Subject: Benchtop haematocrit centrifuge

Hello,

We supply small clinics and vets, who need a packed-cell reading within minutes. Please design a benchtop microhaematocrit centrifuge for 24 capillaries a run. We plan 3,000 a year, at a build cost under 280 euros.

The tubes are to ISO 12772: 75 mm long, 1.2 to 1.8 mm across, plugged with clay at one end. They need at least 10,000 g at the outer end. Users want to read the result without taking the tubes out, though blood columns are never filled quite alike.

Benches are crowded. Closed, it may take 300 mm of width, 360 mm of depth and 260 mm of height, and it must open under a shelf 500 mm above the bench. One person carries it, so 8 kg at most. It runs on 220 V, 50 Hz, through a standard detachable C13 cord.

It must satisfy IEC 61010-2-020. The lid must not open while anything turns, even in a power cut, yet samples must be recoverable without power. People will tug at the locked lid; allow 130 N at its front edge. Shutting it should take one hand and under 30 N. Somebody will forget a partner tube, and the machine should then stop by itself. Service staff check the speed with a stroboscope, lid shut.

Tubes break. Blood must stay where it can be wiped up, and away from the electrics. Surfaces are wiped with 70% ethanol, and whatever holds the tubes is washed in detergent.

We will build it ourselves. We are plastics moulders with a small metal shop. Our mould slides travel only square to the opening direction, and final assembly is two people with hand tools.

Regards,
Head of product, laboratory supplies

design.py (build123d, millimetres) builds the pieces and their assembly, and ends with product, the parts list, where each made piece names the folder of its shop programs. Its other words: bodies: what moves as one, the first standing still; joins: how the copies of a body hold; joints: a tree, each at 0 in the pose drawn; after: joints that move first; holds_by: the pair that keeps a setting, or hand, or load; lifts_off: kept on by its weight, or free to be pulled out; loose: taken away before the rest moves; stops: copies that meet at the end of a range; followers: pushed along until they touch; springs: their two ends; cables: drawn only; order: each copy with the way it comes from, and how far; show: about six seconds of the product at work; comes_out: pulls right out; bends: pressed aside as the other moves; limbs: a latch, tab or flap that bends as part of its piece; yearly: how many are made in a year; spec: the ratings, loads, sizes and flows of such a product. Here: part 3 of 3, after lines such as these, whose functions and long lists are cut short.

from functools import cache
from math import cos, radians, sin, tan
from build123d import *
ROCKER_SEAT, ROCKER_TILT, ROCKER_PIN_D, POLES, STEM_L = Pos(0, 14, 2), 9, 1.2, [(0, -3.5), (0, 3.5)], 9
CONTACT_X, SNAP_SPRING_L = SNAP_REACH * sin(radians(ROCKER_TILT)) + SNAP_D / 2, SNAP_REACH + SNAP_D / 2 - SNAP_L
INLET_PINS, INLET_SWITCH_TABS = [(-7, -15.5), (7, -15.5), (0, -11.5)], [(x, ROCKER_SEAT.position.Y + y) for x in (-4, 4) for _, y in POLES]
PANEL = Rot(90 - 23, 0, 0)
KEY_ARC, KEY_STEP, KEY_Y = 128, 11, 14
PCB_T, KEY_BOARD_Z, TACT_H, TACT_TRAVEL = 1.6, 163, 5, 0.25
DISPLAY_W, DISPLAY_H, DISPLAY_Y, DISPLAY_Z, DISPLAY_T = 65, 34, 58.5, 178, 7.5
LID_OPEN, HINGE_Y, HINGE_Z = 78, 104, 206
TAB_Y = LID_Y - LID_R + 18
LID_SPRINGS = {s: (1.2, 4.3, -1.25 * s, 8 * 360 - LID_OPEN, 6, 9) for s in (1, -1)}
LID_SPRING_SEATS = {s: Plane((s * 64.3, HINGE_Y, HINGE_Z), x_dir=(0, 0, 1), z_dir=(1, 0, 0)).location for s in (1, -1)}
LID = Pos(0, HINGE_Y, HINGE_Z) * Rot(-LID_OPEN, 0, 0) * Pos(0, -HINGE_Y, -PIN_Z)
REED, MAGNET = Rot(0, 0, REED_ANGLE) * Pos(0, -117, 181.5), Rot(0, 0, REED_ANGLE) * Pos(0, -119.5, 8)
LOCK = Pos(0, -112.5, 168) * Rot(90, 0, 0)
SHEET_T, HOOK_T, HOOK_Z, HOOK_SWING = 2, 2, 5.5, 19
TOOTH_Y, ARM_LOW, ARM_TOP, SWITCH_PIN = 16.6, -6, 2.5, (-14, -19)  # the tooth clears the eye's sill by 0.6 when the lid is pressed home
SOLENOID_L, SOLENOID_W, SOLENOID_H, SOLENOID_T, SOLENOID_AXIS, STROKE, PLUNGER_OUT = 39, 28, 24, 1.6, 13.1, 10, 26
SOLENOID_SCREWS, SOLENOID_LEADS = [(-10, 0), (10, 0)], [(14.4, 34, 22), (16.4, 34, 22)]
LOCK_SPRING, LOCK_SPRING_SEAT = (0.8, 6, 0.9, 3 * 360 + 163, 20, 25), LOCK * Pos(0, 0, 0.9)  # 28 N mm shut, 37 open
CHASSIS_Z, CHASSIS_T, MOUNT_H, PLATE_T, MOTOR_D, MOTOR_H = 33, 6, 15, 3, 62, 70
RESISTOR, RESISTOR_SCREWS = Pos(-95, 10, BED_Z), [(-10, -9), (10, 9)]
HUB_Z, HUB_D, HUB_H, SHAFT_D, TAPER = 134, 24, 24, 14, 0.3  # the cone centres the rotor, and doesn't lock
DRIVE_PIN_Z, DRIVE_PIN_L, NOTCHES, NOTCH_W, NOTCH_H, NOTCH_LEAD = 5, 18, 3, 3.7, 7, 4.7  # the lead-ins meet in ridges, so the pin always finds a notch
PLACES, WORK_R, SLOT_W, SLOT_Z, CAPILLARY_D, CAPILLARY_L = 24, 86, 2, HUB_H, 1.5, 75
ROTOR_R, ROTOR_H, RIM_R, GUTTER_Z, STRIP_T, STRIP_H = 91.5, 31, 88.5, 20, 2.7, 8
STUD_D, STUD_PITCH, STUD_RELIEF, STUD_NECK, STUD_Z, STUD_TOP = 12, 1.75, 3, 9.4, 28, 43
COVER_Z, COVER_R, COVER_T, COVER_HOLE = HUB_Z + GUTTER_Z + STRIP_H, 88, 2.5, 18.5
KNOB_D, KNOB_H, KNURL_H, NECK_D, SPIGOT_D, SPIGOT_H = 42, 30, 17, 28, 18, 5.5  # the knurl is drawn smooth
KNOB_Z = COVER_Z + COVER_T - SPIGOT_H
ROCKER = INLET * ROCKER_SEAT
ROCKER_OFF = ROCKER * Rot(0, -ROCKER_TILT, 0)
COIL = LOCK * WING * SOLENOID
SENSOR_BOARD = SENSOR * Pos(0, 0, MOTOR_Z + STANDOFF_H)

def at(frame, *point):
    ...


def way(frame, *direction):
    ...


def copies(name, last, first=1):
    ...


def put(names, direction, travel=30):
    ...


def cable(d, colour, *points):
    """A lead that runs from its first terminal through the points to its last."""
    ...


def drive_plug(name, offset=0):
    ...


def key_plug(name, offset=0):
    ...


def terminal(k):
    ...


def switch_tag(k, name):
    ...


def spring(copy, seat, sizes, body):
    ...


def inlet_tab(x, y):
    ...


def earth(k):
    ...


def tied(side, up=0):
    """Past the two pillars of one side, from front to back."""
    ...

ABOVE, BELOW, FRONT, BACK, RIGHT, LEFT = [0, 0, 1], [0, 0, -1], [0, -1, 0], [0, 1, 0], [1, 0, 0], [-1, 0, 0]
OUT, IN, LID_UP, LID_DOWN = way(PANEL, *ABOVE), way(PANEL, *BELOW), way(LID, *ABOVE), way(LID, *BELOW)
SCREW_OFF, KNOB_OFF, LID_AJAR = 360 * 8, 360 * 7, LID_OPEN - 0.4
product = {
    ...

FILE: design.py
    "springs": [spring("Lock spring-1", LOCK_SPRING_SEAT, LOCK_SPRING, "hook"),
                *[spring(copy, LID_SPRING_SEATS[s], LID_SPRINGS[s], "lid") for copy, s in (("Lid spring-1", 1), ("Left lid spring-1", -1))],
                *[{"copy": f"Rocker spring-{k}", "from": ["rocker", at(ROCKER_OFF, x, y, 0)], "to": [f"pole {k}", at(ROCKER_OFF, x, y, -SNAP_SPRING_L)]} for k, (x, y) in enumerate(POLES, 1)]],
    "cables": [
        # live and neutral: inlet to switch, switch to supply
        *[cable(2.4, colour, *inlet_tab(*INLET_PINS[k])[::-1], *inlet_tab(*INLET_SWITCH_TABS[k])) for k, colour in enumerate(("brown", "blue"))],
        *[cable(2.4, colour, *terminal(k), [88 + 3 * k, -90, 71], *tied(1, 2.4 * k - 1.2), [80, 42, 98 + 3 * k], [40, 54, 103 + 3 * k], *inlet_tab(*INLET_SWITCH_TABS[2 + k])) for k, colour in enumerate(("brown", "blue"))],
        # earth: inlet, bowl, motor and supply each have a tag and a screw of their own on the chassis
        cable(2.4, "green", *inlet_tab(*INLET_PINS[2])[::-1], [80, 52, 76], *earth(0)),
        cable(2.4, "green", *earth(4)[::-1], [106, 32, 84], *earth(1)),
        cable(2.4, "green", [MOTOR_D / 2, 0, 70], [60, 0, 62], [98, 4, 62], *earth(2)),
        cable(2.4, "green", *terminal(2), [84, -84, 64], [104, -46, 62], *earth(3)),
        cable(2.4, "black", *terminal(4), [57, -30, 73], *drive_plug("supply", 2.5)),
        cable(2.4, "red", *terminal(5), [52, -30, 72], *drive_plug("supply", -2.5)),
        *[cable(2, colour, [x, (MOTOR_D ** 2 / 4 - x ** 2) ** 0.5, 80], [x, 39, 76], *drive_plug("motor", x - 14)) for colour, x in (("yellow", 9), ("white", 14), ("orange", 19))],
        cable(3.5, "grey", [-18, 25, 80], [-18, 44, 80], *drive_plug("hall")),
        cable(1.6, "white", at(RESISTOR, 0, 24, 8), at(RESISTOR, 8, 34, 22), *drive_plug("brake", -2.5)),
        cable(1.6, "white", at(RESISTOR, 0, -24, 8), at(RESISTOR, 0, -24, 26), at(RESISTOR, 8, 28, 36), *drive_plug("brake", 2.5)),
        # a broken lead reads as a full-scale sway
        *[cable(1.2, colour, at(SENSOR_BOARD, -6, -x, PCB_T), at(SENSOR_BOARD, -5, -x - 3, 14), *drive_plug("sway", x)) for colour, x in (("red", -2.5), ("violet", 0), ("black", 2.5))],
        # the ribbon's loop lets the housing lift clear of the bowl before it is unplugged
        cable(5, "grey", *key_plug("ribbon")[::-1], [-20, -95, 100], [45, -85, 100], [45, -55, 100], [-65, -52, 97], *tied(-1), *drive_plug("ribbon")),
        cable(3, "grey", at(PANEL, -20, 66, DISPLAY_Z - PCB_T), at(PANEL, -28, 61, KEY_BOARD_Z - 5), *key_plug("display")),
        *[cable(1.2, "red", at(COIL, *lead), at(COIL, 24, 40 - x, 12), at(COIL, 52, 18 - x, 12), *key_plug("solenoid", x)) for lead, x in zip(SOLENOID_LEADS, (-1.25, 1.25))],
        # the lid and hook switches lie in series, and close only when the lid is down and locked
        cable(1.2, "violet", *switch_tag(0, "COM"), at(LOCK, -44, -50, 8), *key_plug("lid", -2.5)),
        cable(1.2, "violet", *switch_tag(0, "NO"), *switch_tag(1, "NO")[::-1]),
        cable(1.2, "violet", *switch_tag(1, "COM"), *key_plug("lid", 2.5)),
        # the reed switch is the interlock's second channel: it feeds the gate drivers
        *[cable(1.2, "black", at(REED, 11.5, -3.5 + s, 3), at(REED, 20, -3.5 + s, 0), [74 + s, -106, 140], [52 + s, -110, 106], *key_plug("reed", 5 * s)) for s in (1, -1)]],
    "order": [
        *[{"group": f"foot {k}", "steps": [put([f"Foot-{k}", f"Foot stud-{k}"], ABOVE)]} for k in (1, 2, 3, 4)],
        {"group": "drive", "steps": [
            put(["Motor-1", "Motor shaft-1"], ABOVE), put("Drive pin-1", RIGHT), put("Motor plate-1", BELOW), put(copies("Motor washer", 4), BELOW), put(copies("Motor screw", 4), BELOW),
            *[put(names, ABOVE, 110) for names in (copies("Standoff", 7, 6), "Sway sensor-1", copies("Board screw", 7, 6))]]},
        {"group": "bowl", "steps": [put("Bowl-1", ABOVE), *[put(name, BELOW) for name in ("Earth stud-1", ["Earth tag-5", "Earth sleeve-5"], "Earth washer-5", "Earth nut-1")], put("Boot-1", ABOVE)]},
        {"group": "chassis", "steps": [
            put("Chassis-1", ABOVE), *[put([f"Mount rubber-{k}", f"Mount stud-{k}", f"Mount stud-{k + 3}"], ABOVE) for k in (1, 2, 3)],
            put("@drive", ABOVE), put(copies("Lock nut", 3), ABOVE, 110), put("Power supply-1", ABOVE, 130), put(copies("Supply screw", 4), BELOW),
            *[put(names, ABOVE, 130) for names in (
                "Inlet bracket-1", copies("Bracket screw", 2), copies("Standoff", 5), "Drive board-1", copies("Board screw", 5), "Brake resistor-1", copies("Resistor screw", 2),
                *[[f"Earth tag-{k}", f"Earth sleeve-{k}"] for k in (1, 2, 3, 4)], copies("Earth washer", 4), copies("Earth screw", 4), copies("Pillar", 4), copies("Shield post", 3))],
            put(["Mains inlet-1", "Rocker-1", *copies("Rocker spring", 2), *copies("Rocker plunger", 2), *copies("Contact blade", 2), *copies("Fixed contact", 2)], BACK, 40),
            *[put(names, ABOVE, 130) for names in (
                "Drip shield-1", copies("Shield screw", 3), copies("Lead tie", 4), "@bowl", *[[f"Bowl washer-{k}", f"Bowl washer lip-{k}"] for k in (1, 2, 3, 4)], copies("Bowl screw", 4))]]},
        {"group": "hook", "steps": [put("Hook-1", ABOVE), put("Switch pin-1", FRONT)]},
        {"group": "lock", "steps": [
            put("Lock plate-1", ABOVE), put("Anchor pin-1", BACK), *[put([f"Microswitch-{k}", f"Switch lever-{k}"], FRONT) for k in (1, 2)], put(copies("Switch screw", 4), FRONT), put(copies("Switch nut", 4), BACK),
            put(["Solenoid frame-1", "Solenoid coil-1", "Plunger-1"], way(COIL, *ABOVE)), put(copies("Solenoid screw", 2), way(COIL, *BELOW)), put("Pivot screw-1", BACK),
            *[put(name, FRONT) for name in ("Pivot bush-1", "Lock spring-1", "@hook", "Pivot washer-1", "Pivot nut-1")]]},
        {"group": "keys", "steps": [
            put("Key board-1", ABOVE), *[put([f"Tact switch-{k}", f"Tact button-{k}"], OUT) for k in range(1, 8)], put("Keypad-1", OUT), put(copies("Keypad screw", 4), IN)]},
        {"group": "housing", "steps": [
            put("Housing-1", ABOVE), put(["Hinge block-1", "Left hinge block-1"], ABOVE),
            *[put(names, BELOW, 150) for names in (copies("Hinge washer", 4), copies("Hinge screw", 4), "Reed switch-1", copies("Reed screw", 2))],
            put("Panel frame-1", IN, 240), put("Display-1", IN, 240), put(copies("Display screw", 4), IN, 240), put("@keys", IN, 180), put(copies("Panel screw", 4), IN, 180),
            {"put": ["@lock"], "path": [[0, 0, -4], [0, 5, -2], [0, 4, -6], [0, 50, 0], [0, 0, -130]]}, put(copies("Lock screw", 2), BELOW, 150), put("Bowl seal-1", BELOW, 150)]},
        {"group": "shell", "steps": [put("Striker-1", ABOVE), put("Lid shell-1", LID_UP, 40), put("Magnet-1", LID_DOWN)]},
        {"group": "rotor", "steps": [put("Hub-1", ABOVE), put("Rotor-1", ABOVE), put("Rim strip-1", ABOVE)]},
        {"group": "cover", "steps": [put("Knob-1", ABOVE), put("Reader cover-1", BELOW), put("Circlip-1", BELOW)]},
        put("Base-1", ABOVE), put("@chassis", ABOVE, 150), put(copies("Chassis screw", 4), ABOVE, 150), *[put(f"@foot {k}", BELOW, 40) for k in (1, 2, 3, 4)],
        put("@housing", ABOVE, 150), put(copies("Case screw", 5), BELOW, 180),
        put(["Lid spring-1", "Left lid spring-1"], BACK), put("Lid liner-1", ABOVE), put("Hinge pin-1", RIGHT, 90), put("Hinge pin-2", LEFT, 90),
        put("Window-1", LID_UP), put("@shell", LID_UP, 60), put(copies("Lid screw", 4), LID_DOWN), put("Lid seal-1", LID_DOWN, 12),
        put("@rotor", ABOVE, 70), put("Rotor washer-1", ABOVE, 50), put("Rotor screw-1", ABOVE, 50), put(copies("Capillary", 2), ABOVE, 50), put("@cover", ABOVE, 45)],
    "show": [
        {"light": True, "seconds": 0.3}, {"move": {"spin": 180}, "seconds": 1}, {"move": {"lid": LID_OPEN}, "seconds": 1.5},
        {"move": {"start key": 1.1}, "seconds": 0.2}, {"move": {"start key": 0}, "seconds": 0.2},
        {"move": {"spin": 1800}, "seconds": 1.5}, {"move": {"plunger": STROKE}, "seconds": 0.1}, {"move": {"lid": 0}, "seconds": 1.3}, {"move": {"plunger": 0}, "seconds": 0.1}],
    "spec": {
        "size": [270, 320, None], "grams": 7000, "volts": 220, "watts": 150, "rpm": 11000, "rcf": 11634, "range_c": [5, 40],
        "wetted": ["Capillary-1", "Rotor-1", "Rim strip-1", "Reader cover-1", "Bowl-1", "Boot-1", "Bowl screw-1"], "meets": ["water", "ethanol"], "mates": [],
        "loads": [{"on": "Hook-1", "newtons": 150, "way": ABOVE, "at": at(LOCK, -0.5, TOOTH_Y, HOOK_Z + HOOK_T / 2)}],  # a hand pulls at the locked lid
        "work": [{"drive": "plunger", "by": "motor", "out": "hook", "travel": 16, "newtons": 120, "rated": 6}],
        "acts": [
            {"act": "switch on", "joint": "power", "from": 0, "to": 2 * ROCKER_TILT, "grip": "Rocker-1", "at": at(ROCKER, 7, 0, 4), "hold": "Housing-1",
             "by": [*copies("Rocker spring", 2), *[[f"Rocker plunger-{k}", f"Contact blade-{k}"] for k in (1, 2)]],
             "curve": [[0, 3], [7, 2.8], [ROCKER_TILT, 0.9], [11, -0.7], [17.5, -1.1], [2 * ROCKER_TILT, 2]], "source": "worked"},
            {"act": "seat rotor", "joint": "rotor", "from": 30, "to": 0, "grip": "Rotor-1", "at": [ROTOR_R, 0, COVER_Z - 2], "hold": "Housing-1",
             "by": [["Hub-1", "Motor shaft-1"]], "curve": [[30, -2.5], [NOTCH_H, -2.5], [0, -2.1]], "source": "worked"},
            {"act": "rotor fix", "joint": "screw", "from": SCREW_OFF, "to": 0, "grip": "Rotor screw-1", "at": [4.25, 0, HUB_Z + STUD_TOP + 4.5], "hold": "Rotor-1",
             "by": [["Rotor washer-1", "Hub-1"]], "curve": [[SCREW_OFF, 10], [720, 20], [30, 700], [0, 2500]], "source": "worked"},
            {"act": "thin pick", "joint": "capillary", "from": 0, "to": 15, "grip": "Capillary-1", "at": [WORK_R - 6, 0, HUB_Z + SLOT_Z + CAPILLARY_D / 2], "hold": "Rotor-1",
             "by": [], "curve": [[0, 0.002], [15, 0.002]], "source": "worked"},
            {"act": "rotor lid", "joint": "knob", "from": KNOB_OFF, "to": 0, "grip": "Knob-1", "at": [KNOB_D / 2, 0, KNOB_Z + KNOB_H - KNURL_H / 2], "hold": "Rotor-1",
             "by": [["Reader cover-1", "Rotor-1"]], "curve": [[KNOB_OFF, 5], [20, 10], [0, 400]], "source": "worked"},
            {"act": "lid latch", "joint": "lid", "from": 0, "to": LID_OPEN, "grip": "Lid shell-1", "at": at(LID, 0, -106, 31.5), "hold": "Housing-1",
             "by": [["Lid seal-1", "Housing-1"], "Lock spring-1", "Lid spring-1", "Left lid spring-1"], "curve": [[0, 0.7], [45, 0.3], [75.5, 0.4], [76.9, 6], [77.3, 2.5], [LID_AJAR, 4], [LID_OPEN, 20]], "source": "worked"},
            {"act": "key press", "joint": "start key", "from": 0, "to": 1.1, "grip": "Keypad-1", "at": at(PANEL, 0, KEY_Y, 203), "hold": "Housing-1",
             "by": ["Keypad-1", "bought switch's dome"], "curve": [[0, 0], [0.55, 0.2], [0.9, 2.9], [1, 1.8], [1.1, 3.5]], "source": "worked"},
            {"act": "raise lid", "joint": "lid", "from": LID_AJAR, "to": 0, "grip": "Lid shell-1", "at": at(LID, 0, TAB_Y - 23, 0), "hold": "Housing-1",
             "by": [["Lid seal-1", "Housing-1"], "Lid spring-1", "Left lid spring-1"], "curve": [[LID_AJAR, 1], [77, -0.1], [45, -0.05], [0, -0.5]], "source": "worked"},
            {"act": "turn reader", "joint": "reader", "from": 0, "to": 180, "grip": "Reader cover-1", "at": [COVER_R - 4, 0, COVER_Z + COVER_T], "hold": "Rotor-1",
             "by": [["Reader cover-1", "Knob-1"]], "curve": [[0, 5], [180, 5]], "source": "worked"}]},
}
